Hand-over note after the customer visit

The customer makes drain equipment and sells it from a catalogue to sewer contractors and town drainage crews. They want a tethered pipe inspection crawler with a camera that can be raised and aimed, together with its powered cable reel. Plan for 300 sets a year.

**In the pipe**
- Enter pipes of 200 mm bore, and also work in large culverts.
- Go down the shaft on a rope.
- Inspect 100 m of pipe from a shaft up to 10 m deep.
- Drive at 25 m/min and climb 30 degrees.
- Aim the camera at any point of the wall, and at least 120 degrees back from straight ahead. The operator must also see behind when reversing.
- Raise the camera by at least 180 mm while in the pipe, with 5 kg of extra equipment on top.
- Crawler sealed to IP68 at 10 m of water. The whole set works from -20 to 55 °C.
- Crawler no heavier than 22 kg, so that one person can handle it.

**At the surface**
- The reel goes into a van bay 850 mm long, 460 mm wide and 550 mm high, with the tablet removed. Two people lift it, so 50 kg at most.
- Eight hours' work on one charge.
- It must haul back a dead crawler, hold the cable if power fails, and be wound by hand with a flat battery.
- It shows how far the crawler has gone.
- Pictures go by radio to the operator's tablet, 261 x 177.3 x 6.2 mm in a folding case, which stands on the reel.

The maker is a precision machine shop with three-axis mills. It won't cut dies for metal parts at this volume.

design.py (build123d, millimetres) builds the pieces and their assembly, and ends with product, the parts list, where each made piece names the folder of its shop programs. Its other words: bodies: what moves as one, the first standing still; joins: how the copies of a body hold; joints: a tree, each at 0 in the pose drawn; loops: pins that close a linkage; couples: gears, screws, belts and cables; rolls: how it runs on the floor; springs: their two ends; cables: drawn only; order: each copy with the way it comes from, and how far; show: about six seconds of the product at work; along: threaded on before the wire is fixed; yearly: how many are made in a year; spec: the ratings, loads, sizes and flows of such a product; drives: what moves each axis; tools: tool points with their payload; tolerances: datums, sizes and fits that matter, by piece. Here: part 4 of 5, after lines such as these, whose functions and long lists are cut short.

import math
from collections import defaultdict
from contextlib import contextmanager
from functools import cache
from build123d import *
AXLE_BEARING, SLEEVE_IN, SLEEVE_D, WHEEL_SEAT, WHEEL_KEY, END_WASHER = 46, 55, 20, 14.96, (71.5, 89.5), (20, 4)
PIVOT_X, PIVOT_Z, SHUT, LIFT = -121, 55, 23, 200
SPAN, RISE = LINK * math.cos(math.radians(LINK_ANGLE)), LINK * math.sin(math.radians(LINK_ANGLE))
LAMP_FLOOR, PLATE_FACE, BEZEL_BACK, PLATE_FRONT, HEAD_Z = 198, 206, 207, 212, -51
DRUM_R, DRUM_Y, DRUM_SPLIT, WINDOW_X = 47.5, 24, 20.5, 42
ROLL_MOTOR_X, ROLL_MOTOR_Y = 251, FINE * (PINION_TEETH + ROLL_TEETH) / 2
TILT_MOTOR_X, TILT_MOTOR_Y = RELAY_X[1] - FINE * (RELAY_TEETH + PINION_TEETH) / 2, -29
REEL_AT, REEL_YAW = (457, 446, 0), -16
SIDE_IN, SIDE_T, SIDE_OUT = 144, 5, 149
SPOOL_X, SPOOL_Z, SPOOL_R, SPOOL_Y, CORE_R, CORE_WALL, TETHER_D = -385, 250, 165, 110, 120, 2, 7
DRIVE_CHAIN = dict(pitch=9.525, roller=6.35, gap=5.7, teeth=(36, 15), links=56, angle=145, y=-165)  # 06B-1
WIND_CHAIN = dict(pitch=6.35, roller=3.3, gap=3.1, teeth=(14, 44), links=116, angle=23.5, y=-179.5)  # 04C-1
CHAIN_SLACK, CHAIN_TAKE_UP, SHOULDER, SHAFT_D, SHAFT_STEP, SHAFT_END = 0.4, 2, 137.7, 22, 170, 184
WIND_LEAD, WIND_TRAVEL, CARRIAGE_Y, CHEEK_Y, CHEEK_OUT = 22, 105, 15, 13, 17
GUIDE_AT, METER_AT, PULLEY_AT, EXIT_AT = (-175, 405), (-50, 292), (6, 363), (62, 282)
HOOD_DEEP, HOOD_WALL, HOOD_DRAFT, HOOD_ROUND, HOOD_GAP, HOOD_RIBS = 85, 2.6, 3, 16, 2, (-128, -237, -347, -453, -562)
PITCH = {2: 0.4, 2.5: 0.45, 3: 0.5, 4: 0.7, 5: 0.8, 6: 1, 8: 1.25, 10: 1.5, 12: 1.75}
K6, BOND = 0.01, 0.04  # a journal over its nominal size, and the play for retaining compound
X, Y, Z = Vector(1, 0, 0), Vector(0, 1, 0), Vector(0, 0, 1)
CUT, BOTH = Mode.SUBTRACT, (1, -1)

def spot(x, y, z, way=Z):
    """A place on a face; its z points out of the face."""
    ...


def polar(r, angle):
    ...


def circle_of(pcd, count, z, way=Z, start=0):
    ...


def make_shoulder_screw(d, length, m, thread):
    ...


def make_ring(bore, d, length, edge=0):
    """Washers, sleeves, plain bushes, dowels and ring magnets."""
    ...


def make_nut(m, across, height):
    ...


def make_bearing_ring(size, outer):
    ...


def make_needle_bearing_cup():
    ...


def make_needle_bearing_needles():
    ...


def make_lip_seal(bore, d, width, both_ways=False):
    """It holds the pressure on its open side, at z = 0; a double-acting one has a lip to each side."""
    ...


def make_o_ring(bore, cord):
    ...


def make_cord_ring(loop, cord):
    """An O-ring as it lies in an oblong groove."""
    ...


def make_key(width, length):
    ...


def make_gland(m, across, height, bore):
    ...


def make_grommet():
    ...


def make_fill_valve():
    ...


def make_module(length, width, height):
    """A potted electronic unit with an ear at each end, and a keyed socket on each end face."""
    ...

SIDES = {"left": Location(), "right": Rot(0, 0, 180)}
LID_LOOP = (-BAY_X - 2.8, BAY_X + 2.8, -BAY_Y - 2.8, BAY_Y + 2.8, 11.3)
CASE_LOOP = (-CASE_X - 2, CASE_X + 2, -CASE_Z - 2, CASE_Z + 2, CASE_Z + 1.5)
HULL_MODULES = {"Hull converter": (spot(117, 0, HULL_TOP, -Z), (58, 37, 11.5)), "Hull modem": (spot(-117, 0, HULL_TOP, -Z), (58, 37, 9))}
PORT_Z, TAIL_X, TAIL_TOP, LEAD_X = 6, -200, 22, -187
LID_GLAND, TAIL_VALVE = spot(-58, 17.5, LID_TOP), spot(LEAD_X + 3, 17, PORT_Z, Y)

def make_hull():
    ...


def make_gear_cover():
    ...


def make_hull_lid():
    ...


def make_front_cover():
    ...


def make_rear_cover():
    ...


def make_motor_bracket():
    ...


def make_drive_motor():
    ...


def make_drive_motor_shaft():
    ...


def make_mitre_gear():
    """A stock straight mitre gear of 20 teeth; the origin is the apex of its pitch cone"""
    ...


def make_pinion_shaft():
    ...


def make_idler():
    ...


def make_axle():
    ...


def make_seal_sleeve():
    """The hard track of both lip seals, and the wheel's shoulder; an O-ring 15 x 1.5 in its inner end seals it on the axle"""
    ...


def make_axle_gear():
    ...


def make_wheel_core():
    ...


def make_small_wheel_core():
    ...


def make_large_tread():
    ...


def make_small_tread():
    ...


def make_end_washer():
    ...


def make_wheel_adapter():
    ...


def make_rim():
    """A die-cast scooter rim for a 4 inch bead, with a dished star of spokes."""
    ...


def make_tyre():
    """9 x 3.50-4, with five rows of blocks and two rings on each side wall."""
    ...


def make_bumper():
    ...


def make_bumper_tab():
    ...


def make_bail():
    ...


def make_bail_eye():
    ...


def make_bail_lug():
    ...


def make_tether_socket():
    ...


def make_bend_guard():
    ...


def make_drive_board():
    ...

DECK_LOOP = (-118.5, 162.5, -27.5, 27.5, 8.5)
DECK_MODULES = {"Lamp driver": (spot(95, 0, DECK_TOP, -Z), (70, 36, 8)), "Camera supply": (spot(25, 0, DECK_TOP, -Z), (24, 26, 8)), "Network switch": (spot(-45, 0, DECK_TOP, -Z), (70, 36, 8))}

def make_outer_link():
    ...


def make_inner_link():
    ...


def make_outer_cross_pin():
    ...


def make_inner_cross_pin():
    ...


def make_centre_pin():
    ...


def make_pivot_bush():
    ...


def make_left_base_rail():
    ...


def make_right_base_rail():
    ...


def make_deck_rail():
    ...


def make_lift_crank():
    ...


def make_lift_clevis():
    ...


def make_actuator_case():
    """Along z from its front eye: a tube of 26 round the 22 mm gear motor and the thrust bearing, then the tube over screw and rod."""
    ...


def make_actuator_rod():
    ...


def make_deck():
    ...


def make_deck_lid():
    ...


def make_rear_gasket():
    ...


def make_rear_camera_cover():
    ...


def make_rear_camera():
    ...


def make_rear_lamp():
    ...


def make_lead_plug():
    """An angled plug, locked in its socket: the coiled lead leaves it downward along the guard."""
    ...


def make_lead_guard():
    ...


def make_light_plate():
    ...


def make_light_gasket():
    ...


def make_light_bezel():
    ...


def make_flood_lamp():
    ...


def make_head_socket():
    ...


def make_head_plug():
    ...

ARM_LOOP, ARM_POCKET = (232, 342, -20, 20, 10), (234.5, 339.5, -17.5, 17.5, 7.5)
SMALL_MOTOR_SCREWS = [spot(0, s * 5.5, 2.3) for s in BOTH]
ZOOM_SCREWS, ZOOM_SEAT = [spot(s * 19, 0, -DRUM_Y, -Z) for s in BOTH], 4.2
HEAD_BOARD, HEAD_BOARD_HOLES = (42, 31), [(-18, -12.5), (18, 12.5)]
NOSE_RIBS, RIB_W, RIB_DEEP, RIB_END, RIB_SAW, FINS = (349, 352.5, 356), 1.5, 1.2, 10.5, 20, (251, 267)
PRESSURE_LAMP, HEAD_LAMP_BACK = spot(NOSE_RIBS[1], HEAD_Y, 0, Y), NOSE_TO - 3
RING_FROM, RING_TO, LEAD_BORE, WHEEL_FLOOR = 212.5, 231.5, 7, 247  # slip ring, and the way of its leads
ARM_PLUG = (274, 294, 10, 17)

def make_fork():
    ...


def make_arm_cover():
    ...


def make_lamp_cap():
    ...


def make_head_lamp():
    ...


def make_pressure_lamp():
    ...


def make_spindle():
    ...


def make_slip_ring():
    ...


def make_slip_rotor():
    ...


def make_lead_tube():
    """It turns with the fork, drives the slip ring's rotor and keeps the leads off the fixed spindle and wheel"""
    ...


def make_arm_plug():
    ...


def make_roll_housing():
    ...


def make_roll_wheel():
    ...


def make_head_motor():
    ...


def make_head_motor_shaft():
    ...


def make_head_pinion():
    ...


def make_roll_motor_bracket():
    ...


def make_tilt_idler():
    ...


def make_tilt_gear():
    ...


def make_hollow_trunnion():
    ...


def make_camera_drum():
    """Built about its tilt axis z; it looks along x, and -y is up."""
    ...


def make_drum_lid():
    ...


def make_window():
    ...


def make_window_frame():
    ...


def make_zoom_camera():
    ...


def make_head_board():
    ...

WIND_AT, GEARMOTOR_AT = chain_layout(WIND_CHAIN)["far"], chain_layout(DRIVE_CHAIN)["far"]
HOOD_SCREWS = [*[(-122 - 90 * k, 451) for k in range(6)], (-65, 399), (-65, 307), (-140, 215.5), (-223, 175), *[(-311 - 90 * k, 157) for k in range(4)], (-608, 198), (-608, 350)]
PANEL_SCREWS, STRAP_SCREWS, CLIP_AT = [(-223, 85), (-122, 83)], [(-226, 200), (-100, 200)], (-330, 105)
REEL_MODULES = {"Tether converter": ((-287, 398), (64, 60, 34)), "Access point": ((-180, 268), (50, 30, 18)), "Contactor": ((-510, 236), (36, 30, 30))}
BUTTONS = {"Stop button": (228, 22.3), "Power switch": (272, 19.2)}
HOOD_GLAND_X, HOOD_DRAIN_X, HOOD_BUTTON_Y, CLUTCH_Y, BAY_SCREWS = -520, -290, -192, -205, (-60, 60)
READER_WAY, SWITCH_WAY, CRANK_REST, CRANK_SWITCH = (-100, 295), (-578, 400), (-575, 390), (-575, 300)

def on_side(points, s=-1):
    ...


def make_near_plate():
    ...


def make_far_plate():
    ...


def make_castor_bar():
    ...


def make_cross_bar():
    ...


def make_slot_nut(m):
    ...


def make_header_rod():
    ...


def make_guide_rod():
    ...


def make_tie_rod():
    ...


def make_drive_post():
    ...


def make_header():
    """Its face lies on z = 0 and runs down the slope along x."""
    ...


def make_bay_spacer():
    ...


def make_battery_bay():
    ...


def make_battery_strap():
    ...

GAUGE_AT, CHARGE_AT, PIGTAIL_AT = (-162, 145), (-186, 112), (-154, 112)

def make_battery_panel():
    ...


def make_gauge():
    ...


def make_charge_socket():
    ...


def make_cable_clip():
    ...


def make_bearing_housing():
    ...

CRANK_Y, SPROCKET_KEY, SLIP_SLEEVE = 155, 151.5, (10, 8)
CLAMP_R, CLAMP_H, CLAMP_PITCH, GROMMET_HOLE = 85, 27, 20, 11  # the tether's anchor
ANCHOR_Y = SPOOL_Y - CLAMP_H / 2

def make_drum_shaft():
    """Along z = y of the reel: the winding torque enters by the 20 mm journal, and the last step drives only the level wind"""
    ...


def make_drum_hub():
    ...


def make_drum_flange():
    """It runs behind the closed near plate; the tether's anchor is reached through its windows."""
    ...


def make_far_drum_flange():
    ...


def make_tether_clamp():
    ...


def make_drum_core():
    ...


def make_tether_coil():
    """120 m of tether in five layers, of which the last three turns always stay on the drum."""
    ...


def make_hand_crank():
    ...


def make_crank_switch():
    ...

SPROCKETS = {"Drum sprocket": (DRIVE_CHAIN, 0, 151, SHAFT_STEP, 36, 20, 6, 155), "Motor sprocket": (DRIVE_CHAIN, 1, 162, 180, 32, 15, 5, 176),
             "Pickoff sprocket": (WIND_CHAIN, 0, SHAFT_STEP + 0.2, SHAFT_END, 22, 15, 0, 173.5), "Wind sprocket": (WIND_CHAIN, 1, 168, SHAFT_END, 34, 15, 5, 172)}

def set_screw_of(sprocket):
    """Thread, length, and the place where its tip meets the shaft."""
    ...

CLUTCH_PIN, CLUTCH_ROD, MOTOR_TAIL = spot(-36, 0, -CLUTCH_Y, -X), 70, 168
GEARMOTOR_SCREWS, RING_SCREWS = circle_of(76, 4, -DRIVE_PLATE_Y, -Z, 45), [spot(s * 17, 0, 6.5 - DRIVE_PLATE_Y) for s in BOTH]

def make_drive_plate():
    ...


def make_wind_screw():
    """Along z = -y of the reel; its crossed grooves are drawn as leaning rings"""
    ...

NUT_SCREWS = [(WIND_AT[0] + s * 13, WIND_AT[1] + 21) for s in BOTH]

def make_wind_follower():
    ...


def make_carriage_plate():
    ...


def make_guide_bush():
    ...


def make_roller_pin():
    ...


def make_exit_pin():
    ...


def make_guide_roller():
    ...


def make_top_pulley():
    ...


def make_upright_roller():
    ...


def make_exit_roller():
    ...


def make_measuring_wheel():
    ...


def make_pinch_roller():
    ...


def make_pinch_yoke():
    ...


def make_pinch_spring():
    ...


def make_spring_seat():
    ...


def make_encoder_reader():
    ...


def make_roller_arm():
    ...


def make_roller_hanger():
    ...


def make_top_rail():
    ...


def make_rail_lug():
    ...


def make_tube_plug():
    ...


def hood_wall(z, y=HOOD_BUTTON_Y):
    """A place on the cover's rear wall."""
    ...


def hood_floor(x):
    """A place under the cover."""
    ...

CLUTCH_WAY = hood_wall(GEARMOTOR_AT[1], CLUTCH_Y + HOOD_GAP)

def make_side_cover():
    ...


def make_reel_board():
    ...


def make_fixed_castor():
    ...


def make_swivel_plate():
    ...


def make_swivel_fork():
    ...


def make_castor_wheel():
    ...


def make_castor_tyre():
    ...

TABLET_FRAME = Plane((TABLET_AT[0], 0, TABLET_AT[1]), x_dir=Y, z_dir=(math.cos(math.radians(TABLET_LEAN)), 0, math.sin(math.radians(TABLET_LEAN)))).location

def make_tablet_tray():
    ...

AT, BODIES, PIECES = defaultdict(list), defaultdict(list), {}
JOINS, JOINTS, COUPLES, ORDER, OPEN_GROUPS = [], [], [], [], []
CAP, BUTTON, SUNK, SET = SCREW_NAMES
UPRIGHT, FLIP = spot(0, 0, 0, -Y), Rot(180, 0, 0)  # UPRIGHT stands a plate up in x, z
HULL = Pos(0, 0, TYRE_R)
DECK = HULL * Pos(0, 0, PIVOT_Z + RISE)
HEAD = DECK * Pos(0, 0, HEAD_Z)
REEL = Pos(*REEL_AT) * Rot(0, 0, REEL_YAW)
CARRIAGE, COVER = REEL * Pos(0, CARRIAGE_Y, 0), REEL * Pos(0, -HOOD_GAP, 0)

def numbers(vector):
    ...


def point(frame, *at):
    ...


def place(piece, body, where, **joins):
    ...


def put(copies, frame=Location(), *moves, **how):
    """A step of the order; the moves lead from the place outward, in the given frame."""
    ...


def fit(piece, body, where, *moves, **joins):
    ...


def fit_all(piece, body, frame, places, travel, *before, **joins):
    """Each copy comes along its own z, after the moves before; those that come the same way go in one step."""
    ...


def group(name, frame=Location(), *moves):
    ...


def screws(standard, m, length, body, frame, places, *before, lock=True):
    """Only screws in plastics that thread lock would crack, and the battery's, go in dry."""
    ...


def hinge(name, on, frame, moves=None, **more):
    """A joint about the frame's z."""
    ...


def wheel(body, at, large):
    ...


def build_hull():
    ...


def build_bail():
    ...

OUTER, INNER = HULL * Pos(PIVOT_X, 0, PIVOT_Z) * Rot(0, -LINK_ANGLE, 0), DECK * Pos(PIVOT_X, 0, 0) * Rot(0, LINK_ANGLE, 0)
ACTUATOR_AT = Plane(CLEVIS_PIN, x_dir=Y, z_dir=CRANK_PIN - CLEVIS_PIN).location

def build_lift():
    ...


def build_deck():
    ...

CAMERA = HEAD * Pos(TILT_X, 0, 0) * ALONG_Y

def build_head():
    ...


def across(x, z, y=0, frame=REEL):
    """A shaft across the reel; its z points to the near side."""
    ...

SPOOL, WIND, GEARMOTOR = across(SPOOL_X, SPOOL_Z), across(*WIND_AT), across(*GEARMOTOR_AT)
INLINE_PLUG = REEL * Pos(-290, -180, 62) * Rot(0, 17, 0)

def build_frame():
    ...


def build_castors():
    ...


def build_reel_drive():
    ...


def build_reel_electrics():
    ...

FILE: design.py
def close_reel():
    fit("Cover gasket", "reel", REEL, -90 * Y, glue="Near plate-1")
    with group("side cover", REEL, -90 * Y):
        fit("Side cover", "reel", COVER)
        for piece, where in (*[(name, hood_wall(z)) for name, (z, d) in BUTTONS.items()], ("Gland M16", hood_floor(HOOD_GLAND_X))):
            fit(piece, "reel", COVER * where, 45 * Z)
            fit(piece + " nut", "reel", COVER * where * FLIP * Pos(0, 0, HOOD_WALL), 45 * Z)
        fit("Grommet", "reel", COVER * CLUTCH_WAY, 6 * Z)
    rim = [p * Pos(0, 0, HOOD_WALL) for p in on_side(HOOD_SCREWS)]
    fit_all("Washer M5", "reel", COVER, rim, 100)
    screws(CAP, 5, 10, "reel", COVER, [p * Pos(0, 0, 1) for p in rim], -90 * Y, lock=False)
    fit("Clutch knob", "reel", GEARMOTOR * CLUTCH_PIN, (CLUTCH_ROD + 5) * Z)
    fit("Cable clip", "reel", across(*CLIP_AT, -SIDE_OUT), 15 * Z)
    screws(CAP, 5, 8, "reel", across(*CLIP_AT, -SIDE_OUT), [Pos(0, 0, 1.5)])
    fit("Battery", "reel", REEL, 300 * Y)
    with group("battery strap", REEL, 10 * Y):
        strap = fit("Battery strap", "reel", REEL)
        fit("Battery pad", "reel", REEL, -5 * Y, glue=strap)
    screws(BUTTON, 5, 8, "reel", REEL * Pos(0, 3, 0), on_side(STRAP_SCREWS, 1), lock=False)
    fit("Inline plug", "plug", INLINE_PLUG, -40 * Y)
    hinge("plug", "reel", INLINE_PLUG * spot(0, 0, 44, Y), slack=True)  # it hangs on its two leads
    put([place("Tablet", "reel", REEL * TABLET_FRAME), place("Tablet case", "reel", REEL, rests="Tablet tray-1")], REEL, 40 * Z)


WHEELS = build_hull()
build_lift()
build_deck()
build_head()
build_bail()
for axle in WHEELS:
    wheel(*axle)
with group("reel", REEL, 200 * Y):
    build_frame()
    build_castors()
    build_reel_electrics()
    build_reel_drive()
    close_reel()
JOINTS.append({"name": "reel", "type": "slide", "on": "hull", "moves": "reel", "at": list(REEL_AT), "axis": [1, 0, 0], "range": [-400, 0], "loose": True})  # the reel stands free, and only the tether links it to the crawler


# ---------------------------------------------------------------- pieces
ALLOY, STRONG_ALLOY, SHEET_ALLOY, STAINLESS, GEAR_STEEL = "aluminium 6061-T6", "aluminium 7075-T6", "aluminium 5052-H32", "stainless steel 304", "case-hardening steel 16MnCr5"
BLACK, CREAM = "#161616 paint", "#efe9cf plastic"
MADE = [
    (ALLOY, "aluminium", ["Hull", "Gear cover", "Hull lid", "Front cover", "Rear cover", "Motor bracket", "Wheel core", "Small wheel core", "Wheel adapter", "Deck", "Rear camera cover", "Lead guard", "Light plate", "Light bezel",
                          "Fork", "Arm cover", "Lamp cap", "Roll housing", "Roll motor bracket", "Camera drum", "Drum lid", "Castor bar", "Cross bar", "Header rod", "Tie rod", "Bearing housing", "Drum hub", "Drum core",
                          "Drive post"]),
    (ALLOY, BLACK, ["Deck lid", "Roller arm", "Roller hanger", "Bay spacer", "Pinch yoke", "Spring seat"]),
    (STRONG_ALLOY, "aluminium", ["Lift crank", "Lift clevis"]),
    (SHEET_ALLOY, "#d0121b paint", ["Near plate", "Far plate"]),
    (SHEET_ALLOY, BLACK, ["Drum flange", "Far drum flange", "Carriage plate", "Battery panel", "Battery strap", "Tablet tray"]),
    ("steel DC01", BLACK, ["Header", "Battery bay"]),
    (STAINLESS, "stainless steel", ["Axle", "Bumper", "Bumper tab", "Bail", "Bail eye", "Bail lug", "Outer link", "Inner link", "Outer cross pin", "Inner cross pin", "Centre pin", "Left base rail", "Right base rail", "Deck rail",
                                    "Spindle", "Tilt gear", "Hollow trunnion", "Guide rod", "Drum shaft", "Hand crank", "Drive plate", "Roller pin", "Exit pin", "Pinch spring"]),
    ("stainless steel 420", "stainless steel", ["Seal sleeve"]),
    (STAINLESS, "chrome", ["Top rail", "Rail lug"]),
    (GEAR_STEEL, "steel", ["Pinion shaft", "Idler", "Axle gear"]),
    ("brass C360", "brass", ["Roll wheel", "Head pinion", "Tilt idler"]),
    ("phosphor bronze", "bronze", ["Pivot bush"]),
    ("acetal (POM)", "black plastic", ["Guide bush", "Guide roller", "Pinch roller"]),
    ("PA12", "black plastic", ["Lead tube"]),
    ("acetal (POM)", CREAM, ["Measuring wheel", "Top pulley", "Upright roller", "Exit roller"]),
    ("rubber", "black rubber", ["Large tread", "Small tread", "Light gasket", "Rear gasket"]),
    ("ABS", "#141414 plastic", ["Side cover"]),
    ("FR4", "green plastic", ["Drive board", "Head board", "Reel board"]),
]
PIECES.update({name: {"folder": name.lower().replace(" ", "_"), "material": material, "finish": finish} for material, finish, names in MADE for name in names})
PIECES["Camera drum"]["inside"] = BLACK


def male(d, pitch, length, top=0):
    return [{"male": True, "d": d, "pitch": pitch, "from": [0, 0, top], "to": [0, 0, top - length]}]


def female(m, places, start, end, pitch=None):
    return [{"male": False, "d": m, "pitch": pitch or PITCH[m], "from": point(p, 0, 0, -start), "to": point(p, 0, 0, -end)} for p in places]


def buy(sold_as, *parts, **more):
    """One bought unit; each part is (piece, material, finish, grams, threads), as far as it needs them."""
    for piece, *facts in parts:
        PIECES[piece] = {"bought": sold_as, **{word: fact for word, fact in zip(("material", "finish", "grams", "threads"), facts) if fact}, **more}


for piece, standard in {"Dowel 5x10": "ISO2338 5x10", "Dowel 3x8": "ISO2338 3x8", "Dowel 8x24": "ISO2338 8x24", "Nut M4": "ISO4032 M4", "Thin nut M6": "ISO4035 M6",
                        "Washer M4": "ISO7089 M4", "Washer M5": "ISO7089 M5", "Washer M6": "ISO7089 M6", "Nut M6": "ISO4032 M6",
                        "Port seal": "ORING 30x2", "Housing seal": "ORING 56x1.5", "Drum seal": "ORING 71x1.5", "Way seal": "ORING 8x1.5", "Spindle seal": "ORING 24x1.5",
                        "Sleeve seal": "ORING 15x1.5", "Lamp seal": "ORING 14x1.5"}.items():
    buy(standard, (piece,))
RUBBER, STEEL, PLASTIC, NICKEL = ("rubber", "black rubber"), (STAINLESS, "stainless steel"), ("PA6-GF30", "black plastic"), ("brass C360", "chrome")
for size in ("8x20", "4x16"):
    buy(f"hardened dowel pin {size}, ISO 8734, m6", (f"Dowel {size}", "bearing steel 100Cr6", "steel"))
buy("bonded seal M3, 3.6 x 7.5 x 1, stainless and nitrile", ("Bonded seal M3", *STEEL))
buy("bonded seal M4, 4.5 x 7 x 1, stainless and nitrile", ("Bonded seal M4", *STEEL))
buy("bonded seal M5, 5.7 x 9 x 1, stainless and nitrile", ("Bonded seal M5", *STEEL))
buy("drawn cup needle bearing HK1210, 12 x 16 x 10", ("Needle bearing cup", "case-hardened sheet steel", "bright steel", 2.53), ("Needle cage", "bearing steel 100Cr6 needles in a steel cage", "bright steel", 2.07))
buy("O-ring 233 x 2, NBR 70", ("Lid seal", *RUBBER))
buy("O-ring 205 x 1.5, NBR 70", ("Gear case seal", *RUBBER))
buy("O-ring 208 x 1.5, NBR 70", ("Deck seal", *RUBBER))
buy("O-ring 88 x 1.5, NBR 70", ("Arm seal", *RUBBER))
buy("rotary shaft seal 20 x 30 x 7, type A, nbr, stainless spring", ("Axle seal", *RUBBER))
buy("double-acting rotary shaft seal 25 x 35 x 4, nbr", ("Roll seal", *RUBBER))
buy("double-acting rotary shaft seal 15 x 21 x 3, nbr", ("Tilt seal", *RUBBER))
buy("countersunk shaft end washer for M6, 20 x 4, stainless", ("End washer", *STEEL))
buy("knurled thumb screw DIN 653 M6 x 12, stainless", ("Thumb screw", *STEEL, None, male(6, 1, 12)))
buy("spacer ring 20 x 23.5 x 1.5, ground", ("Roll spacer", "steel C45"))
buy("silicone tube 6.5 x 10, 8 long", ("Rotor sleeve", "silicone", "white plastic"))
buy("rubber grommet, 7 bore, for a hole of 11", ("Grommet", *RUBBER))
buy("self-adhesive EPDM foam strip 18 x 3", ("Cover gasket", "foam", "black rubber"))
buy("self-adhesive EPDM foam strip 30 x 3", ("Battery pad", "foam", "black rubber"))
buy("insulating sleeve 4.4 x 5 x 20.5, polyamide", ("Wire sleeve", "PA6", "white plastic"))
buy("spacer sleeve 3.2 x 6 x 6", ("Board spacer", "PA6", "white plastic"))
buy("sintered bush 8 x 12 x 10", ("Idler bush", "sintered bronze", "bronze"))
buy("shoulder screw 8 x 8, M6, stainless", ("Bail screw", *STEEL, None, male(6, 1, 9, -8)))
buy("shoulder screw 6 x 25, M5, stainless, with thread-locking patch", ("Actuator pin", "stainless steel 420, hardened", "stainless steel", None, male(5, 0.8, 9.5, -25)))
buy("shoulder screw 8 x 80, M6, stainless, with thread-locking patch", ("Upright pin", *STEEL, None, male(6, 1, 11, -80)))
for piece, m in (("Slot nut", 6), ("Slot nut M4", 4)):
    buy(f"slot nut M{m} for slot 8", (piece, "mild steel S235", "zinc steel", None, female(m, [Pos(0, 0, 1.5)], 0, 6.9)))
buy("cable gland M8 x 1, IP68, for 3 to 5 mm", ("Gland M8", *NICKEL, None, male(8, 1, 6)))
buy("cable gland M10 x 1, IP68, for 4 to 6 mm", ("Gland M10", *NICKEL, None, male(10, 1, 6)))
buy("cable gland M16 x 1.5, IP68, for 5 to 9 mm", ("Gland M16", *NICKEL, None, male(16, 1.5, 6)))
buy("lock nut M10 x 1", ("Crank switch nut", *NICKEL, None, female(10, [Pos(0, 0, 3)], 0, 3, 1)))
buy("lock nut M16 x 1.5", ("Gland M16 nut", *NICKEL, None, female(16, [Pos(0, 0, 2.5)], 0, 2.5, 1.5)))
buy("lock nut M19 x 1", ("Power switch nut", *NICKEL, None, female(19, [Pos(0, 0, 3)], 0, 3, 1)))
buy("lock nut M22 x 1", ("Stop button nut", *NICKEL, None, female(22, [Pos(0, 0, 4)], 0, 4, 1)))
buy("fill valve M6 with sealing cap", ("Fill valve", *STEEL, None, male(6, 1, 5)))
buy("mitre gear, module 1.5, 20 teeth, bore 10, keyway 3, case-hardened", ("Mitre gear", GEAR_STEEL, "blackened steel"))
buy("planetary gear motor 42 mm, 24 V 60 W, 150 W peak, 4800 rpm, with encoder; 91:1 gearhead on two ball bearings, for 15 N m and 600 N across its shaft", ("Drive motor", "steel C45", "steel", 700, female(3, circle_of(28, 4, 0, start=45), 0, 7)), ("Drive motor shaft", "steel C45", "steel", 16))

buy("planetary gear motor 16 mm, 24 V 4 W, 270:1, with encoder", ("Head motor", "steel C45", "steel", 42, female(2, SMALL_MOTOR_SCREWS, 2.3, 6.8)), ("Head motor shaft", "steel C45", "steel", 1))
buy("pneumatic wheel 9 x 3.50-4 on a cast rim", ("Rim", "aluminium A380", "aluminium", 480), ("Tyre", *RUBBER, 950))
PIECES["Rim"]["inside"] = BLACK
buy("tubular linear actuator with 22 mm gear motor, 24 V 15 W, 1500 N, 32 mm stroke, IP68, with potentiometer and a limit switch at each end", ("Actuator case", ALLOY, BLACK, 340), ("Actuator rod", *STEEL, 70))
buy("tether connector M20, IP68, with strain relief and bend guard", ("Tether socket", *STEEL, 190, male(20, 1.5, 6)), ("Bend guard", "rubber", "orange rubber", 12))
buy("angled hybrid connector M12, Y-coded, 4 poles of 6 A and 4 for Ethernet, IP68, with panel socket", ("Lead plug", *PLASTIC, 35, male(12, 1, 8)))
buy("DC-DC converter 80 to 130 V in, 24 V 400 W out, quarter brick on a base plate with ears", ("Hull converter", ALLOY, BLACK, 85))
buy("two-wire modem module, 200 Mbit/s, with an Ethernet and an RS-485 port, 24 V 3 W", ("Hull modem", *PLASTIC, 35))
buy("LED driver module, 3 channels, dimmed by RS-485, 24 V 40 W", ("Lamp driver", ALLOY, BLACK, 40))
buy("network switch module, 3 ports, 24 V 2 W", ("Network switch", *PLASTIC, 30))
buy("DC-DC converter module 24 V to 12 V, 3 W", ("Camera supply", *PLASTIC, 10))
buy("rear network camera M18, 2 megapixels, 12 V 1.5 W, IP68", ("Rear camera", ALLOY, BLACK, 18, male(18, 1, 16)))
buy("LED lamp M8, 12 V 1 W, IP68", ("Rear lamp", "PC", "white plastic", 3, male(8, 1, 12)))
buy("LED lamp with reflector and glass, 3 V 3.5 W", ("Flood lamp", "glass", "chrome", 5))
buy("LED lamp with two sealed lenses, 12 V 8 W", ("Head lamp", "glass", "chrome", 12))
buy("LED indicator M5, 3 V 4 mA, IP68", ("Pressure lamp", *NICKEL, 1, male(5, 0.8, 8)))
buy("capsule slip ring 12.5 mm, 12 ways, 2 A, four of them for Ethernet", ("Slip ring", *PLASTIC, 7), ("Slip rotor", *PLASTIC))
buy("keyed circular connector, 12 poles, 2 A, plug and socket", ("Head plug", *PLASTIC, 3), ("Head socket", *PLASTIC, 4))
buy("wire-to-wire connector, 24 poles at 1.25 mm, 1 A, with crimp contacts", ("Arm plug", "PA6", "white plastic", 2))
buy("heated window 38 x 27 x 2.5, toughened glass, in its frame, 12 V 1 W", ("Window", "glass", "clear"), ("Window frame", *PLASTIC))
buy("network block camera, 2.1 megapixels, 10x zoom, with H.265 encoder and Ethernet, 12 V 4 W", ("Zoom camera", "PC", "#15101f plastic", 95, female(3, ZOOM_SCREWS, 7, 15) + female(2, [spot(x, -18, y - 0.5, -Y) for x, y in HEAD_BOARD_HOLES], 0, 5)))
buy("lithium battery pack 48 V 20 Ah, with handle, protection, fuse and thermistor", ("Battery", "ABS", "black plastic", 7000))
buy("battery gauge 48 V 0.1 W, snap-in", ("Gauge", *PLASTIC, 12))
buy("charging socket GX16, 3 poles, 5 A", ("Charge socket", *NICKEL, 14, male(16, 1, 12)))
buy("in-line connector, 2 poles, 25 A, IP67", ("Inline plug", *PLASTIC, 45))
buy("cable clip for 8 mm", ("Cable clip", "PA6", "black plastic"))
buy("clamp DIN 3015-1, size 1A, for 6.4 mm, aluminium", ("Tether clamp", ALLOY, "aluminium"))
buy("tube plug 22 x 1.5", ("Tube plug", "HDPE", "black plastic"))
buy("tether cable 7 mm, two cores of 0.75 mm2 with aramid braid, 120 m", ("Tether coil", "TPE", "#f2600c plastic", 6600))
buy("fold-away handle 80, M6", ("Crank handle", *PLASTIC, 45, male(6, 1, 6)))
for pieces, chain, series in ((("Drum sprocket", "Motor sprocket", "Drive chain"), DRIVE_CHAIN, "06B-1"), (("Pickoff sprocket", "Wind sprocket", "Wind chain"), WIND_CHAIN, "04C-1")):
    for piece, teeth in zip(pieces, chain["teeth"]):
        m, _, tip = set_screw_of(piece)
        hub, bore, keyed = SPROCKETS[piece][4:7]
        buy(f"hub sprocket for {series} chain, {teeth} teeth, bored {bore}{' with keyway' * bool(keyed)}, tapped for a set screw", (piece, "steel C45", "blackened steel", None, female(m, [tip], (bore - hub) / 2, 0)))
    buy(f"roller chain {series}, simplex, {chain['links']} pitches", (pieces[2], "steel C45", "steel"))
buy("worm gear motor 48 V 200 W, 30:1, with spring-applied brake, hand-released clutch and encoder", ("Drum motor", "aluminium A380", "aluminium", 2800, female(5, GEARMOTOR_SCREWS, 4, 15) + female(6, [CLUTCH_PIN], 0, 10)),
    ("Drum motor shaft", "steel C45", "steel", 65))
buy("pull knob 32 on a stainless rod, M6", ("Clutch knob", *PLASTIC, 30, male(6, 1, 8)))
buy("plunger switch M10, 1 NO, 48 V 2 A, IP67", ("Crank switch", *NICKEL, 15, male(10, 1, 25, -1)))
buy("capsule slip ring 22 mm with flange, 6 ways, 240 V 5 A", ("Drum slip ring", *PLASTIC, 35), ("Drum slip rotor", *PLASTIC, 2))
buy("self-reversing lead screw 22 x 22, 210 travel, with follower", ("Wind screw", "steel C45", "blackened steel", 780), ("Wind follower", "phosphor bronze", "bronze", 260, female(4, [spot(x, CHEEK_Y, z, Y) for x, z in NUT_SCREWS], 0, 2 * CHEEK_Y)))
buy("magnetic ring encoder 38 mm, absolute, 5 V 0.2 W", ("Encoder reader", *PLASTIC, 20))
buy("encoder magnet ring 38 x 18 x 3", ("Magnet ring", "ferrite", "dark grey plastic", 12))
buy("isolated step-up converter 48 V to 120 V, 600 W, with insulation monitor and two-wire modem", ("Tether converter", ALLOY, BLACK, 320))
buy("wireless access point module, 12 V 4 W", ("Access point", *PLASTIC, 40))
buy("contactor 48 V 30 A, with 25 A fuse", ("Contactor", *PLASTIC, 90))
buy("emergency stop button 22 mm, 2 NC, 10 A", ("Stop button", "PA6", "red plastic", 55, male(22, 1, 12)))
buy("latching power switch 19 mm, 48 V 2 A", ("Power switch", *STEEL, 30, male(19, 1, 12)))
ZINC, WHEEL_CENTRE = ("steel DC01", "zinc steel"), ("PP", "#c8c8c8 plastic", 110)
buy("fixed castor with 100 x 30 rubber wheel, plate 86 x 64", ("Fixed castor", *ZINC, 330), ("Fixed castor wheel", *WHEEL_CENTRE), ("Fixed castor tyre", *RUBBER, 140))
buy("swivel castor with brake and 100 x 30 rubber wheel, plate 86 x 64", ("Swivel plate", *ZINC, 240), ("Swivel fork", *ZINC, 330), ("Swivel castor wheel", *WHEEL_CENTRE), ("Swivel castor tyre", *RUBBER, 140))
buy("11.5 inch tablet in its folding case", ("Tablet", "glass", "#3a3f46 plastic", 500), ("Tablet case", "leather", "#5e3028 plastic", 220))


# ---------------------------------------------------------------- cables
ORANGE, DARK = "#f2600c plastic", "black rubber"


def cable(d, finish, *legs):
    """Each leg is (body, frame, points); the cable runs smoothly through all of them."""
    stations = [(body, (frame * Pos(*p)).position) for body, frame, points in legs for p in points]
    run = lambda k: stations[k + 1][1] - stations[k][1] if 0 <= k < len(stations) - 1 else Vector()
    return {"d": d, "finish": finish, "through": [[body, numbers(at), numbers((run(k - 1) + run(k)).normalized())] for k, (body, at) in enumerate(stations)]}


def coil(first, last):
    """Quarter turns of the coiled lead that feeds the deck, from the hull's level"""
    return [(-246 + polar(15, 90 * k)[0], -30 + polar(15, 90 * k)[1], 52 + 8 * k) for k in range(first, last)]


def hull_wire(d, *points):
    return cable(d, DARK, ("hull", HULL, points))


def deck_wire(d, *points):
    return cable(d, DARK, ("deck", DECK, points))


def reel_wire(d, *points):
    return cable(d, DARK, ("reel", REEL, points))


def through_trunnion(k, *start):
    """One of the five leads that lie side by side in the trunnion, from its socket in the drum to the plug in the arm."""
    x, y = polar(1.35, 72 * k)
    return ("camera", CAMERA, [*start, (1.2 * x, 1.2 * y, 16), (x, y, 18.5), (x, y, 36.5)]), ("fork", HEAD, [(317 + x, 41.8, 4 - y), (305, 40.5 - 0.4 * k, 10 + k), (ARM_PLUG[1], 40.5 - 1.4 * k, 12 + k)])


def through_lead_tube(y, z):
    return [(RING_TO + 4, y, z), (245.5, y, z), (249.5, 3.5 + y, 4.5 + z), (253, 12 + y, 12 + z), (259 + y, 22, 13.5 + z), (259 + y, 33, 13.5 + z)]


def to_nose(z):
    return [(330, 41.5, 12 + z), (336.5, 38.5, 3 + z), (339, 33, z), (349, 33, z)]


CABLES = [
    # The tether: off the drum, over the measuring wheel, between the upright rollers, back through the frame and over the floor to the crawler
    cable(TETHER_D, ORANGE, ("reel", REEL, [(-330, CARRIAGE_Y, 390)]),
          ("carriage", CARRIAGE, [(-184, 0, 343.3), (-128, 0, 333.6), (-50, 0, 331.6), (18, 0, 333), (44, -8, 338), (48, -35, 352)]),
          ("reel", REEL, [(10, -70, 367), (-50, -110, 381), (-130, -128, 383), (-260, -131, 390), (-480, -131, 385), (-600, -125, 300), (-680, -120, 170), (-690, -160, 30), (-640, -235, 3.5)]),
          ("hull", HULL, [(-330, 300, -111.5), (-410, 170, -100), (-410, 45, -25), (-345, 0, PORT_Z), (TAIL_X - 112, 0, PORT_Z), (TAIL_X - 50, 0, PORT_Z)])),
    cable(TETHER_D, ORANGE, ("drum", SPOOL, [(-CORE_R - 3, 0, ANCHOR_Y), (20 - CLAMP_R, 0, ANCHOR_Y)])),
    cable(4, ORANGE, ("drum", SPOOL, [(-CORE_R - 3, 0, ANCHOR_Y), (-30, 0, ANCHOR_Y), (-9, 0, ANCHOR_Y), (-2, 0, ANCHOR_Y + 2.5), (0, 0, ANCHOR_Y + 9), (0, 0, ANCHOR_Y + 18), (0, 0, SHAFT_END - SLIP_SLEEVE[1] + 3)])),  # its cores run on to the slip ring
    # Hull
    hull_wire(3, (TAIL_X, 0, PORT_Z), (-170, -2, PORT_Z), (-158, -5, 14), (-155, -9, 25), (-144, -10.5, 30)),
    hull_wire(2, (-90, -8, 30), (-76, -5.5, 31), (-58, -7, 28), (-36, -17, 28), (-27, -18, 24)),
    hull_wire(2.5, (-90, -13, 30), (-70, -8, 31), (-45, -14, 31), (45, -14, 31), (70, -8, 31), (90, -13, 30)),
    hull_wire(5, (144, -11, 29.5), (151, -12, 28.5), (156, -16, 22.5), (150, -20, 16.5), (135, -20.5, 16), (100, -20.5, 16), (89, -20.5, 19), (83, -19, 25.5), (75, -18, 27)),  # 2 x 1.5 mm2, long enough to lay the lid aside
    *[cable(4, DARK, ("hull", HULL * side, [(73, 0, 26), (81, 6, 27.5), (85, 17, 24), (90, 21.5, 16), (102, 21.7, 10.5), (147, 21.5, 9), (154.5, 19, 3), (157.3, 9, -3), (154.5, 0, -4)])) for side in SIDES.values()],  # 2 x 0.75 mm2
    *[cable(1.5, DARK, ("hull", HULL * side, [(73, 16, 25), (80, 21, 26), (89, 23.3, 21), (102, 23, 15.5), (147, 22.5, 14), (156, 14, 9), (157.5, 5, 5), (154.5, 0, 4)])) for side in SIDES.values()],
    hull_wire(2.5, (26, 17.3, 24), (22, 17, 30.5), (12, 16, 32.2), (-40, 16, 32.2), (-52, 17.5, 30), (-58, 17.5, 32)),
    cable(4, ORANGE, ("hull", HULL * LID_GLAND, [(0, 0, -6), (0, 0, 13), (0, 0, 20), (11, 1, 31), (30, 1.5, 20), (49, 1.5, 9), (63, 1.5, 19)]), ("outer links", OUTER, [(160, 19, -10)]), ("actuator case", ACTUATOR_AT, [(22, 13, 94), (19.5, 3, 99), (13, 0, 100)])),  # the lift's lead, with slack on the lid for the full lift
    hull_wire(3, (-73, 16, 24), (-80, 18, 27.5), (-89, 21.5, 20), (-104, 21, 13), (-149, 18.5, 14), (-159, 6, 10), (-178, 1, 9), (LEAD_X, 0, 19)),
    hull_wire(1.5, (-28.5, 19.3, 25), (-38, 13, 28), (-62, 9, 29), (-78, 10, 28), (-84, 19, 24.5), (-92, 23, 20), (-104, 23, 17.5), (-149, 21, 18), (-159, 8, 13), (-180, 3, 10.5), (LEAD_X, 2, 19)),
    hull_wire(3, (-144, -7, 30), (-153, -4, 28), (-157, -1, 19), (-162, -2, 13), (-180, -2, 10.5), (LEAD_X, -1.3, 19)),  # Ethernet
    cable(6, ORANGE, ("hull", HULL, [(LEAD_X, 0, 19), (LEAD_X, 0, 37), (LEAD_X, 0, 42), (-204, -12, 56), *coil(1, 8)]), ("deck", DECK * Pos(0, 0, -PIVOT_Z - RISE), coil(8, 16)), ("deck", DECK, [(-232, -24, -34), (-223, -21, -23)])),
    # Deck
    deck_wire(2.5, (-164, -21, 5), (-152, -17, 6), (-151, -5, 12), (-146, -1.2, 14), (-140, -1, 14), (-114, -1, 14), (-95, -9, 15.5), (-78, -12, 16)),
    deck_wire(1.5, (-152, 16, 6), (-151, 8, 11), (-147, 1.8, 14), (-141, 1.6, 14), (-114, 1.6, 14), (-95, -5, 15), (-78, -8, 16)),
    deck_wire(1.2, (-160, -3, 13), (-150, -1, 15.5), (-143, 0.4, 16.3), (-114, 0.4, 16.3), (-92, -20, 17), (-84, -21, 17), (-70, -21, 17), (0, -21, 17), (30, -20, 17), (62, -13, 16)),
    deck_wire(1.2, (-160, -3, -1), (-153, -3, 2), (-153, -3, 10), (-160, -3, 12)),
    deck_wire(2, (-100, -7, 15), (-88, -19, 13.5), (-78, -21, 13), (0, -21, 13), (45, -19, 13.5), (62, -10, 15)),  # 24 V and RS-485, on to the lamp driver
    deck_wire(1.2, (-8, -21, 13), (4, -13, 14.5), (15, -8, 16)),
    deck_wire(1.2, (35, -8, 16), (46, -7, 14), (51, 7, 13), (40, 21, 14), (-84, 21, 14), (-100, 6, 14.5), (-114, 1.6, 14)),  # 12 V, into the rear camera's lead
    deck_wire(1.5, (-12, -12, 16), (-3, -19, 18.3), (8, -22.5, 18.3), (125, -22.5, 18.3), (143, -12, 18), (156, 0, 16.6), (196, 0, 16.6), (203.5, 2.5, 9), (202, 2.5, HEAD_Z + 9)),  # Ethernet
    deck_wire(2, (128, -10.5, 16), (145, -7, 15), (160, 0, 13.2), (196, 0, 13.2), (202, 0, 6), (202, 0, HEAD_Z + 9)),
    *[deck_wire(1.2, (128, -10.5 + 2.5 * s, 16), (145, -7 + 2.5 * s, 16), (160, 1.3 * s, 15.5), (196, 1.3 * s, 15.5), (201, 6 * s, 12), (200, 17 * s, 6.5)) for s in BOTH],
    *[deck_wire(1.2, *[(200, s * y, z) for y, z in run]) for s in BOTH for run in (((26, 1.5), (43.5, -13.5)), ((47.5, -22.5), (47.5, -73.5)))],
    # Head
    cable(1.5, DARK, *through_trunnion(0, (12, 0, 13), (6, 0, 14.2))),  # Ethernet
    *[cable(d, DARK, *through_trunnion(k, (x, -20, z), (0.9 * x, -20.6, 14), (0.8 * x, -18, 16), (0.3 * x, -7, 14.5))) for k, d, x, z in ((1, 1.5, 8.5, 12), (2, 1, -17, 2), (3, 1.5, -6.5, 12), (4, 1.5, 4.5, 12))],
    cable(2, DARK, ("fork", HEAD, [*through_lead_tube(0, -0.9), (265, 38.5, 12.5), (ARM_PLUG[0], 38.5, 12.5)])),
    cable(1.5, DARK, ("fork", HEAD, [(ARM_PLUG[1], 35, 11), (301, 35.2, 8.5), (301, ROLL_MOTOR_Y, 2), (295, ROLL_MOTOR_Y, 0)])),
    cable(1.5, DARK, ("fork", HEAD, [(ARM_PLUG[0], 36, 14.5), (265, 36.3, 14.5), (260.9, 32, 14), (260.7, 24, 12.5), (259, 19, 5), (TILT_MOTOR_X, 15, 0)])),
    *[cable(1.2, DARK, ("fork", HEAD * turn, [*through_lead_tube(-1, 1.2), (264, 41.5, 15), (272, 42.7, 15), (298, 42.7, 16), *to_nose(0.65), (HEAD_LAMP_BACK, 33, 0.65)])) for turn in (Location(), FLIP)],
    cable(1, DARK, ("fork", HEAD, [(ARM_PLUG[1], 40.5, 16), *to_nose(-0.65), (NOSE_RIBS[1], 35.5, 0), (NOSE_RIBS[1], 39, 0)])),
    cable(1, DARK, ("fork", HEAD, [(ARM_PLUG[0], 35, 16), (264, 35.5, 16), (260, 31, 15.8), (260, 19, 15), (260, 0, 17), (256, -13, 12), (250, -20, 3), (253, -19, -10), (260.5, -22, -13.5)]),
          ("fork", HEAD * FLIP, [(260.5, 33, 13.5), (268, 41, 13), (298, 41.5, 14), *to_nose(-0.65), (NOSE_RIBS[1], 35.5, 0), (NOSE_RIBS[1], 39, 0)])),
    cable(1.5, DARK, ("camera", CAMERA, [(-19, -19.8, 0), (-24, -21, 0), (-25, -16, 0)])),
    cable(1, DARK, ("camera", CAMERA, [(19, -19.8, 0), (27, -18, 4), (31, -10, 13), (WINDOW_X - 2.5, -8, 14)])),
    # Reel
    cable(7, DARK, ("reel", REEL, [*[(PIGTAIL_AT[0], y, PIGTAIL_AT[1]) for y in (-122, -162, -170)], (-178, -196, 80), (-232, -186, 32), (-266, -175, 9), (-287, -173, 3.8), (-301, -177, 7.5)]), ("plug", INLINE_PLUG, [(0, 0, -48), (0, 0, -43)])),
    cable(7, DARK, ("plug", INLINE_PLUG, [(0, 0, 43), (0, 0, 48)]), ("reel", REEL, [(-279, -174, 117), (-291, -163, 121), (-307, -156, 119), (CLIP_AT[0] + 8, -154.5, CLIP_AT[1] + 13), (CLIP_AT[0] - 8, -154.5, CLIP_AT[1] + 13), (-440, -175, 122), (-500, -192, 118)]),
          ("reel", COVER * hood_floor(HOOD_GLAND_X), [(0, 0, 26), (0, 0, 19), (0, 0, -8)])),
    reel_wire(2, (GAUGE_AT[0], -132, GAUGE_AT[1]), (GAUGE_AT[0], -122, GAUGE_AT[1])),
    reel_wire(3, (CHARGE_AT[0], -130, CHARGE_AT[1]), (CHARGE_AT[0], -122, CHARGE_AT[1])),
    reel_wire(7, (HOOD_GLAND_X, -194, 178), (-524, -190, 198), (-546, -168, 218), (-549, -157, 238), (-527, -153, 245)),  # the 7 mm leads have two cores of 2.5 mm2
    reel_wire(2, (-562, -189, 270), (-550, -180, 264), (-543, -162, 254), (-527, -153, 247)),
    reel_wire(2, (-550, -191, 228), (-541, -184, 231), (-539, -163, 240), (-527, -153, 243)),
    reel_wire(4, (CRANK_SWITCH[0], SIDE_OUT - 26, CRANK_SWITCH[1]), (-578, 108, 312), (-590, 106, 400), (-595, 85, 421), (-595, 60, 424), (-595, -70, 424), (-593, -98, 420), (-582, -122, 404), *[(SWITCH_WAY[0], y, SWITCH_WAY[1]) for y in (-140, -167)],
              (-579, -180, 385), (-578, -170, 300), (-556, -162, 262), (-527, -153, 248)),
    reel_wire(7, (-493, -153, 246), (-478, -157, 244), (-473, -158, 200), (-455, -158, 181), (-425, -158, 179), (-350, -160, 179), (-324, -165, 196), (-312, -159, 210)),
    reel_wire(7, (-527, -153, 245), (-552, -155, 254), (-563, -156, 285), (-563, -156, 375), (-545, -156, 408), (-480, -156, 416), (-345, -154, 414), (-318, -153, 414)),
    reel_wire(4, (-256, -153, 417), (-240, -161, 418), (-238, -190, 412), (-270, -205, 380), (-320, -218, 310), (-372, -227, 262), (SPOOL_X, -220, SPOOL_Z)),
    reel_wire(3, (-256, -153, 408), (-240, -155, 398), (-230, -155, 360), (-228, -155, 300), (-219, -154, 282), (-204, -153, 278)),  # Ethernet
    reel_wire(2, (-244, -158, 239.5), (-239, -160, 254), (-222, -156, 272), (-204, -153, 275)),
    *[reel_wire(d, (x, -158, 239), (x, -180, 239), (x - 4, -200, 258), (x - 12, y, 335), (-312, y, 364), (GEARMOTOR_AT[0] + MOTOR_TAIL, y, GEARMOTOR_AT[1] + 41)) for d, x, y in ((6, -290, -200), (4, -262, -207))],  # motor; brake and encoder
    cable(4, DARK, ("carriage", CARRIAGE, [(METER_AT[0], CHEEK_Y + 11, METER_AT[1] + 18), (METER_AT[0] - 4, 36, 300)]),
          ("reel", REEL, [(-76, 108, 252), (-68, 128, 205), (-66, 100, 168), (-55, 0, 168), (-62, -100, 166), (-92, -132, 200), (READER_WAY[0], -126, 276), *[(READER_WAY[0], y, READER_WAY[1]) for y in (-136, -142, -165, -171)], (-116, -184, 282), (-215, -176, 232), (-234, -157, 220)])),
]


if __name__ == "__main__":
    assembly = Compound(children=[
        *[where * make_hull() for where in AT["Hull"]],  # Hull
        *[where * make_pinion_shaft() for where in AT["Pinion shaft"]],  # Pinion shaft
        *[where * make_motor_bracket() for where in AT["Motor bracket"]],  # Motor bracket
        *[where * make_axle() for where in AT["Axle"]],  # Axle
        *[where * make_axle_gear() for where in AT["Axle gear"]],  # Axle gear
        *[where * make_idler() for where in AT["Idler"]],  # Idler
        *[where * make_gear_cover() for where in AT["Gear cover"]],  # Gear cover
        *[where * make_seal_sleeve() for where in AT["Seal sleeve"]],  # Seal sleeve
        *[where * make_drive_board() for where in AT["Drive board"]],  # Drive board
        *[where * make_hull_lid() for where in AT["Hull lid"]],  # Hull lid
        *[where * make_front_cover() for where in AT["Front cover"]],  # Front cover
        *[where * make_rear_cover() for where in AT["Rear cover"]],  # Rear cover
        *[where * make_bumper() for where in AT["Bumper"]],  # Bumper
        *[where * make_bumper_tab() for where in AT["Bumper tab"]],  # Bumper tab
        *[where * make_inner_link() for where in AT["Inner link"]],  # Inner link
        *[where * make_inner_cross_pin() for where in AT["Inner cross pin"]],  # Inner cross pin
        *[where * make_lift_crank() for where in AT["Lift crank"]],  # Lift crank
        *[where * make_pivot_bush() for where in AT["Pivot bush"]],  # Pivot bush
        *[where * make_outer_link() for where in AT["Outer link"]],  # Outer link
        *[where * make_outer_cross_pin() for where in AT["Outer cross pin"]],  # Outer cross pin
        *[where * make_centre_pin() for where in AT["Centre pin"]],  # Centre pin
        *[where * make_left_base_rail() for where in AT["Left base rail"]],  # Left base rail
        *[where * make_right_base_rail() for where in AT["Right base rail"]],  # Right base rail
        *[where * make_deck_rail() for where in AT["Deck rail"]],  # Deck rail
        *[where * make_deck() for where in AT["Deck"]],  # Deck
        *[where * make_lift_clevis() for where in AT["Lift clevis"]],  # Lift clevis
        *[where * make_deck_lid() for where in AT["Deck lid"]],  # Deck lid
        *[where * make_rear_gasket() for where in AT["Rear gasket"]],  # Rear gasket
        *[where * make_rear_camera_cover() for where in AT["Rear camera cover"]],  # Rear camera cover
        *[where * make_lead_guard() for where in AT["Lead guard"]],  # Lead guard
        *[where * make_light_plate() for where in AT["Light plate"]],  # Light plate
        *[where * make_light_gasket() for where in AT["Light gasket"]],  # Light gasket
        *[where * make_light_bezel() for where in AT["Light bezel"]],  # Light bezel
        *[where * make_fork() for where in AT["Fork"]],  # Fork
        *[where * make_head_pinion() for where in AT["Head pinion"]],  # Head pinion
        *[where * make_roll_motor_bracket() for where in AT["Roll motor bracket"]],  # Roll motor bracket
        *[where * make_lead_tube() for where in AT["Lead tube"]],  # Lead tube
        *[where * make_roll_housing() for where in AT["Roll housing"]],  # Roll housing
        *[where * make_spindle() for where in AT["Spindle"]],  # Spindle
        *[where * make_roll_wheel() for where in AT["Roll wheel"]],  # Roll wheel
        *[where * make_camera_drum() for where in AT["Camera drum"]],  # Camera drum
        *[where * make_head_board() for where in AT["Head board"]],  # Head board
        *[where * make_drum_lid() for where in AT["Drum lid"]],  # Drum lid
        *[where * make_hollow_trunnion() for where in AT["Hollow trunnion"]],  # Hollow trunnion
        *[where * make_tilt_gear() for where in AT["Tilt gear"]],  # Tilt gear
        *[where * make_tilt_idler() for where in AT["Tilt idler"]],  # Tilt idler
        *[where * make_arm_cover() for where in AT["Arm cover"]],  # Arm cover
        *[where * make_lamp_cap() for where in AT["Lamp cap"]],  # Lamp cap
        *[where * make_bail_lug() for where in AT["Bail lug"]],  # Bail lug
        *[where * make_bail() for where in AT["Bail"]],  # Bail
        *[where * make_bail_eye() for where in AT["Bail eye"]],  # Bail eye
        *[where * make_wheel_core() for where in AT["Wheel core"]],  # Wheel core
        *[where * make_large_tread() for where in AT["Large tread"]],  # Large tread
        *[where * make_wheel_adapter() for where in AT["Wheel adapter"]],  # Wheel adapter
        *[where * make_small_wheel_core() for where in AT["Small wheel core"]],  # Small wheel core
        *[where * make_small_tread() for where in AT["Small tread"]],  # Small tread
        *[where * make_far_plate() for where in AT["Far plate"]],  # Far plate
        *[where * make_bearing_housing() for where in AT["Bearing housing"]],  # Bearing housing
        *[where * make_castor_bar() for where in AT["Castor bar"]],  # Castor bar
        *[where * make_cross_bar() for where in AT["Cross bar"]],  # Cross bar
        *[where * make_header_rod() for where in AT["Header rod"]],  # Header rod
        *[where * make_bay_spacer() for where in AT["Bay spacer"]],  # Bay spacer
        *[where * make_battery_bay() for where in AT["Battery bay"]],  # Battery bay
        *[where * make_drum_flange() for where in AT["Drum flange"]],  # Drum flange
        *[where * make_far_drum_flange() for where in AT["Far drum flange"]],  # Far drum flange
        *[where * make_drum_hub() for where in AT["Drum hub"]],  # Drum hub
        *[where * make_tie_rod() for where in AT["Tie rod"]],  # Tie rod
        *[where * make_drum_core() for where in AT["Drum core"]],  # Drum core
        *[where * make_drum_shaft() for where in AT["Drum shaft"]],  # Drum shaft
        *[where * make_carriage_plate() for where in AT["Carriage plate"]],  # Carriage plate
        *[where * make_guide_bush() for where in AT["Guide bush"]],  # Guide bush
        *[where * make_roller_pin() for where in AT["Roller pin"]],  # Roller pin
        *[where * make_guide_roller() for where in AT["Guide roller"]],  # Guide roller
        *[where * make_measuring_wheel() for where in AT["Measuring wheel"]],  # Measuring wheel
        *[where * make_top_pulley() for where in AT["Top pulley"]],  # Top pulley
        *[where * make_pinch_yoke() for where in AT["Pinch yoke"]],  # Pinch yoke
        *[where * make_pinch_roller() for where in AT["Pinch roller"]],  # Pinch roller
        *[where * make_pinch_spring() for where in AT["Pinch spring"]],  # Pinch spring
        *[where * make_spring_seat() for where in AT["Spring seat"]],  # Spring seat
        *[where * make_roller_arm() for where in AT["Roller arm"]],  # Roller arm
        *[where * make_roller_hanger() for where in AT["Roller hanger"]],  # Roller hanger
        *[where * make_upright_roller() for where in AT["Upright roller"]],  # Upright roller
        *[where * make_exit_pin() for where in AT["Exit pin"]],  # Exit pin

        *[where * make_exit_roller() for where in AT["Exit roller"]],  # Exit roller
        *[where * make_guide_rod() for where in AT["Guide rod"]],  # Guide rod
        *[where * make_near_plate() for where in AT["Near plate"]],  # Near plate
        *[where * make_battery_panel() for where in AT["Battery panel"]],  # Battery panel
        *[where * make_drive_post() for where in AT["Drive post"]],  # Drive post
        *[where * make_header() for where in AT["Header"]],  # Header
        *[where * make_tablet_tray() for where in AT["Tablet tray"]],  # Tablet tray
        *[where * make_top_rail() for where in AT["Top rail"]],  # Top rail
        *[where * make_rail_lug() for where in AT["Rail lug"]],  # Rail lug
        *[where * make_reel_board() for where in AT["Reel board"]],  # Reel board
        *[where * make_drive_plate() for where in AT["Drive plate"]],  # Drive plate
        *[where * make_hand_crank() for where in AT["Hand crank"]],  # Hand crank
        *[where * make_side_cover() for where in AT["Side cover"]],  # Side cover
        *[where * make_battery_strap() for where in AT["Battery strap"]],  # Battery strap
        *[where * make_bearing_ring(6000, True) for where in AT["Bearing 6000 outer"]],  # Bearing 6000 outer
        *[where * make_bearing_ring(6000, False) for where in AT["Bearing 6000 inner"]],  # Bearing 6000 inner
        *[where * make_needle_bearing_cup() for where in AT["Needle bearing cup"]],  # Needle bearing cup
        *[where * make_needle_bearing_needles() for where in AT["Needle cage"]],  # Needle cage
        *[where * make_key(3, 10) for where in AT["Key 3x10"]],  # Key 3x10
        *[where * make_mitre_gear() for where in AT["Mitre gear"]],  # Mitre gear
        *[where * make_drive_motor() for where in AT["Drive motor"]],  # Drive motor
        *[where * make_drive_motor_shaft() for where in AT["Drive motor shaft"]],  # Drive motor shaft
        *[where * make_bearing_ring(6801, True) for where in AT["Bearing 6801 outer"]],  # Bearing 6801 outer
        *[where * make_bearing_ring(6801, False) for where in AT["Bearing 6801 inner"]],  # Bearing 6801 inner
        *[where * make_key(5, 12) for where in AT["Key 5x12"]],  # Key 5x12
        *[where * make_ring(0, 8 + K6, 20, 0.8) for where in AT["Dowel 8x20"]],  # Dowel 8x20
        *[where * make_ring(8.04, 12.03, 10) for where in AT["Idler bush"]],  # Idler bush
        *[where * make_cord_ring(CASE_LOOP, 1.5) for where in AT["Gear case seal"]],  # Gear case seal
        *[where * make_bearing_ring(6002, True) for where in AT["Bearing 6002 outer"]],  # Bearing 6002 outer
        *[where * make_bearing_ring(6002, False) for where in AT["Bearing 6002 inner"]],  # Bearing 6002 inner
        *[where * make_lip_seal(SLEEVE_D, 30, 7) for where in AT["Axle seal"]],  # Axle seal
        *[where * make_o_ring(15, 1.5) for where in AT["Sleeve seal"]],  # Sleeve seal
        *[where * make_module(*HULL_MODULES["Hull converter"][1]) for where in AT["Hull converter"]],  # Hull converter
        *[where * make_module(*HULL_MODULES["Hull modem"][1]) for where in AT["Hull modem"]],  # Hull modem
        *[where * make_cord_ring(LID_LOOP, 2) for where in AT["Lid seal"]],  # Lid seal
        *[where * make_gland(8, 11, 13, 4.2) for where in AT["Gland M8"]],  # Gland M8
        *[where * make_o_ring(30, 2) for where in AT["Port seal"]],  # Port seal
        *[where * make_tether_socket() for where in AT["Tether socket"]],  # Tether socket
        *[where * make_bend_guard() for where in AT["Bend guard"]],  # Bend guard
        *[where * make_gland(10, 13, 16, 6.2) for where in AT["Gland M10"]],  # Gland M10
        *[where * make_fill_valve() for where in AT["Fill valve"]],  # Fill valve
        *[where * make_ring(5.3, 10, 1) for where in AT["Washer M5"]],  # Washer M5
        *[where * make_ring(4.3, 9, 0.8) for where in AT["Washer M4"]],  # Washer M4
        *[where * make_actuator_case() for where in AT["Actuator case"]],  # Actuator case
        *[where * make_actuator_rod() for where in AT["Actuator rod"]],  # Actuator rod
        *[where * make_shoulder_screw(6, 25, 5, 9.5) for where in AT["Actuator pin"]],  # Actuator pin
        *[where * make_cord_ring(DECK_LOOP, 1.5) for where in AT["Deck seal"]],  # Deck seal
        *[where * make_module(*DECK_MODULES["Lamp driver"][1]) for where in AT["Lamp driver"]],  # Lamp driver
        *[where * make_module(*DECK_MODULES["Camera supply"][1]) for where in AT["Camera supply"]],  # Camera supply
        *[where * make_module(*DECK_MODULES["Network switch"][1]) for where in AT["Network switch"]],  # Network switch
        *[where * make_rear_camera() for where in AT["Rear camera"]],  # Rear camera
        *[where * make_rear_lamp() for where in AT["Rear lamp"]],  # Rear lamp
        *[where * make_lead_plug() for where in AT["Lead plug"]],  # Lead plug
        *[where * make_o_ring(8, 1.5) for where in AT["Way seal"]],  # Way seal
        *[where * make_ring(4.5, 7, 1) for where in AT["Bonded seal M4"]],  # Bonded seal M4
        *[where * make_flood_lamp() for where in AT["Flood lamp"]],  # Flood lamp
        *[where * make_o_ring(14, 1.5) for where in AT["Lamp seal"]],  # Lamp seal
        *[where * make_head_socket() for where in AT["Head socket"]],  # Head socket
        *[where * make_o_ring(24, 1.5) for where in AT["Spindle seal"]],  # Spindle seal
        *[where * make_head_motor() for where in AT["Head motor"]],  # Head motor
        *[where * make_head_motor_shaft() for where in AT["Head motor shaft"]],  # Head motor shaft
        *[where * make_bearing_ring(6804, True) for where in AT["Bearing 6804 outer"]],  # Bearing 6804 outer
        *[where * make_bearing_ring(6804, False) for where in AT["Bearing 6804 inner"]],  # Bearing 6804 inner
        *[where * make_lip_seal(25, 35, 4, both_ways=True) for where in AT["Roll seal"]],  # Roll seal
        *[where * make_o_ring(56, 1.5) for where in AT["Housing seal"]],  # Housing seal
        *[where * make_slip_ring() for where in AT["Slip ring"]],  # Slip ring
        *[where * make_slip_rotor() for where in AT["Slip rotor"]],  # Slip rotor
        *[where * make_head_plug() for where in AT["Head plug"]],  # Head plug
        *[where * make_ring(20.05, 23.5, 1.5) for where in AT["Roll spacer"]],  # Roll spacer
        *[where * make_arm_plug() for where in AT["Arm plug"]],  # Arm plug
        *[where * make_lip_seal(15, 21, 3, both_ways=True) for where in AT["Tilt seal"]],  # Tilt seal
        *[where * make_bearing_ring(6802, True) for where in AT["Bearing 6802 outer"]],  # Bearing 6802 outer
        *[where * make_bearing_ring(6802, False) for where in AT["Bearing 6802 inner"]],  # Bearing 6802 inner
        *[where * make_window() for where in AT["Window"]],  # Window
        *[where * make_window_frame() for where in AT["Window frame"]],  # Window frame
        *[where * make_zoom_camera() for where in AT["Zoom camera"]],  # Zoom camera
        *[where * make_ring(3.6, 7.5, 1) for where in AT["Bonded seal M3"]],  # Bonded seal M3
        *[where * make_o_ring(71, 1.5) for where in AT["Drum seal"]],  # Drum seal
        *[where * make_ring(0, 3, 8, 0.3) for where in AT["Dowel 3x8"]],  # Dowel 3x8
        *[where * make_ring(4.4, 5 - BOND, 20.5) for where in AT["Wire sleeve"]],  # Wire sleeve
        *[where * make_ring(0, 4, 16, 0.4) for where in AT["Dowel 4x16"]],  # Dowel 4x16
        *[where * make_cord_ring(ARM_LOOP, 1.5) for where in AT["Arm seal"]],  # Arm seal
        *[where * make_head_lamp() for where in AT["Head lamp"]],  # Head lamp
        *[where * make_pressure_lamp() for where in AT["Pressure lamp"]],  # Pressure lamp
        *[where * make_ring(5.7, 9, 1) for where in AT["Bonded seal M5"]],  # Bonded seal M5
        *[where * make_ring(0, 5, 10, 0.5) for where in AT["Dowel 5x10"]],  # Dowel 5x10
        *[where * make_nut(6, 10, 3) for where in AT["Thin nut M6"]],  # Thin nut M6
        *[where * make_shoulder_screw(8, 8, 6, 9) for where in AT["Bail screw"]],  # Bail screw
        *[where * make_key(5, 18) for where in AT["Key 5x18"]],  # Key 5x18
        *[where * make_end_washer() for where in AT["End washer"]],  # End washer
        *[where * make_rim() for where in AT["Rim"]],  # Rim
        *[where * make_tyre() for where in AT["Tyre"]],  # Tyre
        *[where * make_slot_nut(6) for where in AT["Slot nut"]],  # Slot nut
        *[where * make_slot_nut(4) for where in AT["Slot nut M4"]],  # Slot nut M4
        *[where * make_crank_switch() for where in AT["Crank switch"]],  # Crank switch
        *[where * make_nut(10, 13, 3) for where in AT["Crank switch nut"]],  # Crank switch nut
        *[where * make_tether_clamp() for where in AT["Tether clamp"]],  # Tether clamp
        *[where * make_grommet() for where in AT["Grommet"]],  # Grommet
        *[where * make_cable_clip() for where in AT["Cable clip"]],  # Cable clip
        *[where * make_key(6, 20) for where in AT["Key 6x20"]],  # Key 6x20
        *[where * make_tether_coil() for where in AT["Tether coil"]],  # Tether coil
        *[where * make_wind_screw() for where in AT["Wind screw"]],  # Wind screw
        *[where * make_wind_follower() for where in AT["Wind follower"]],  # Wind follower
        *[where * make_ring(18, 38, 3) for where in AT["Magnet ring"]],  # Magnet ring
        *[where * make_ring(0, 8, 24, 0.8) for where in AT["Dowel 8x24"]],  # Dowel 8x24
        *[where * make_encoder_reader() for where in AT["Encoder reader"]],  # Encoder reader
        *[where * make_shoulder_screw(8, 80, 6, 11) for where in AT["Upright pin"]],  # Upright pin
        *[where * make_nut(4, 7, 3.2) for where in AT["Nut M4"]],  # Nut M4
        *[where * make_gauge() for where in AT["Gauge"]],  # Gauge
        *[where * make_charge_socket() for where in AT["Charge socket"]],  # Charge socket
        *[where * make_gland(16, 19, 20, 7.2) for where in AT["Gland M16"]],  # Gland M16
        *[where * make_nut(16, 19, 2.5) for where in AT["Gland M16 nut"]],  # Gland M16 nut
        *[where * make_tube_plug() for where in AT["Tube plug"]],  # Tube plug
        *[where * make_fixed_castor() for where in AT["Fixed castor"]],  # Fixed castor
        *[where * make_castor_wheel() for where in AT["Fixed castor wheel"]],  # Fixed castor wheel
        *[where * make_castor_tyre() for where in AT["Fixed castor tyre"]],  # Fixed castor tyre
        *[where * make_nut(6, 10, 5.2) for where in AT["Nut M6"]],  # Nut M6
        *[where * make_ring(6.4, 12, 1.6) for where in AT["Washer M6"]],  # Washer M6
        *[where * make_swivel_plate() for where in AT["Swivel plate"]],  # Swivel plate
        *[where * make_swivel_fork() for where in AT["Swivel fork"]],  # Swivel fork
        *[where * make_castor_wheel() for where in AT["Swivel castor wheel"]],  # Swivel castor wheel
        *[where * make_castor_tyre() for where in AT["Swivel castor tyre"]],  # Swivel castor tyre
        *[where * make_ring(3.2, 6, 6) for where in AT["Board spacer"]],  # Board spacer
        *[where * make_module(*REEL_MODULES["Tether converter"][1]) for where in AT["Tether converter"]],  # Tether converter
        *[where * make_module(*REEL_MODULES["Access point"][1]) for where in AT["Access point"]],  # Access point
        *[where * make_module(*REEL_MODULES["Contactor"][1]) for where in AT["Contactor"]],  # Contactor
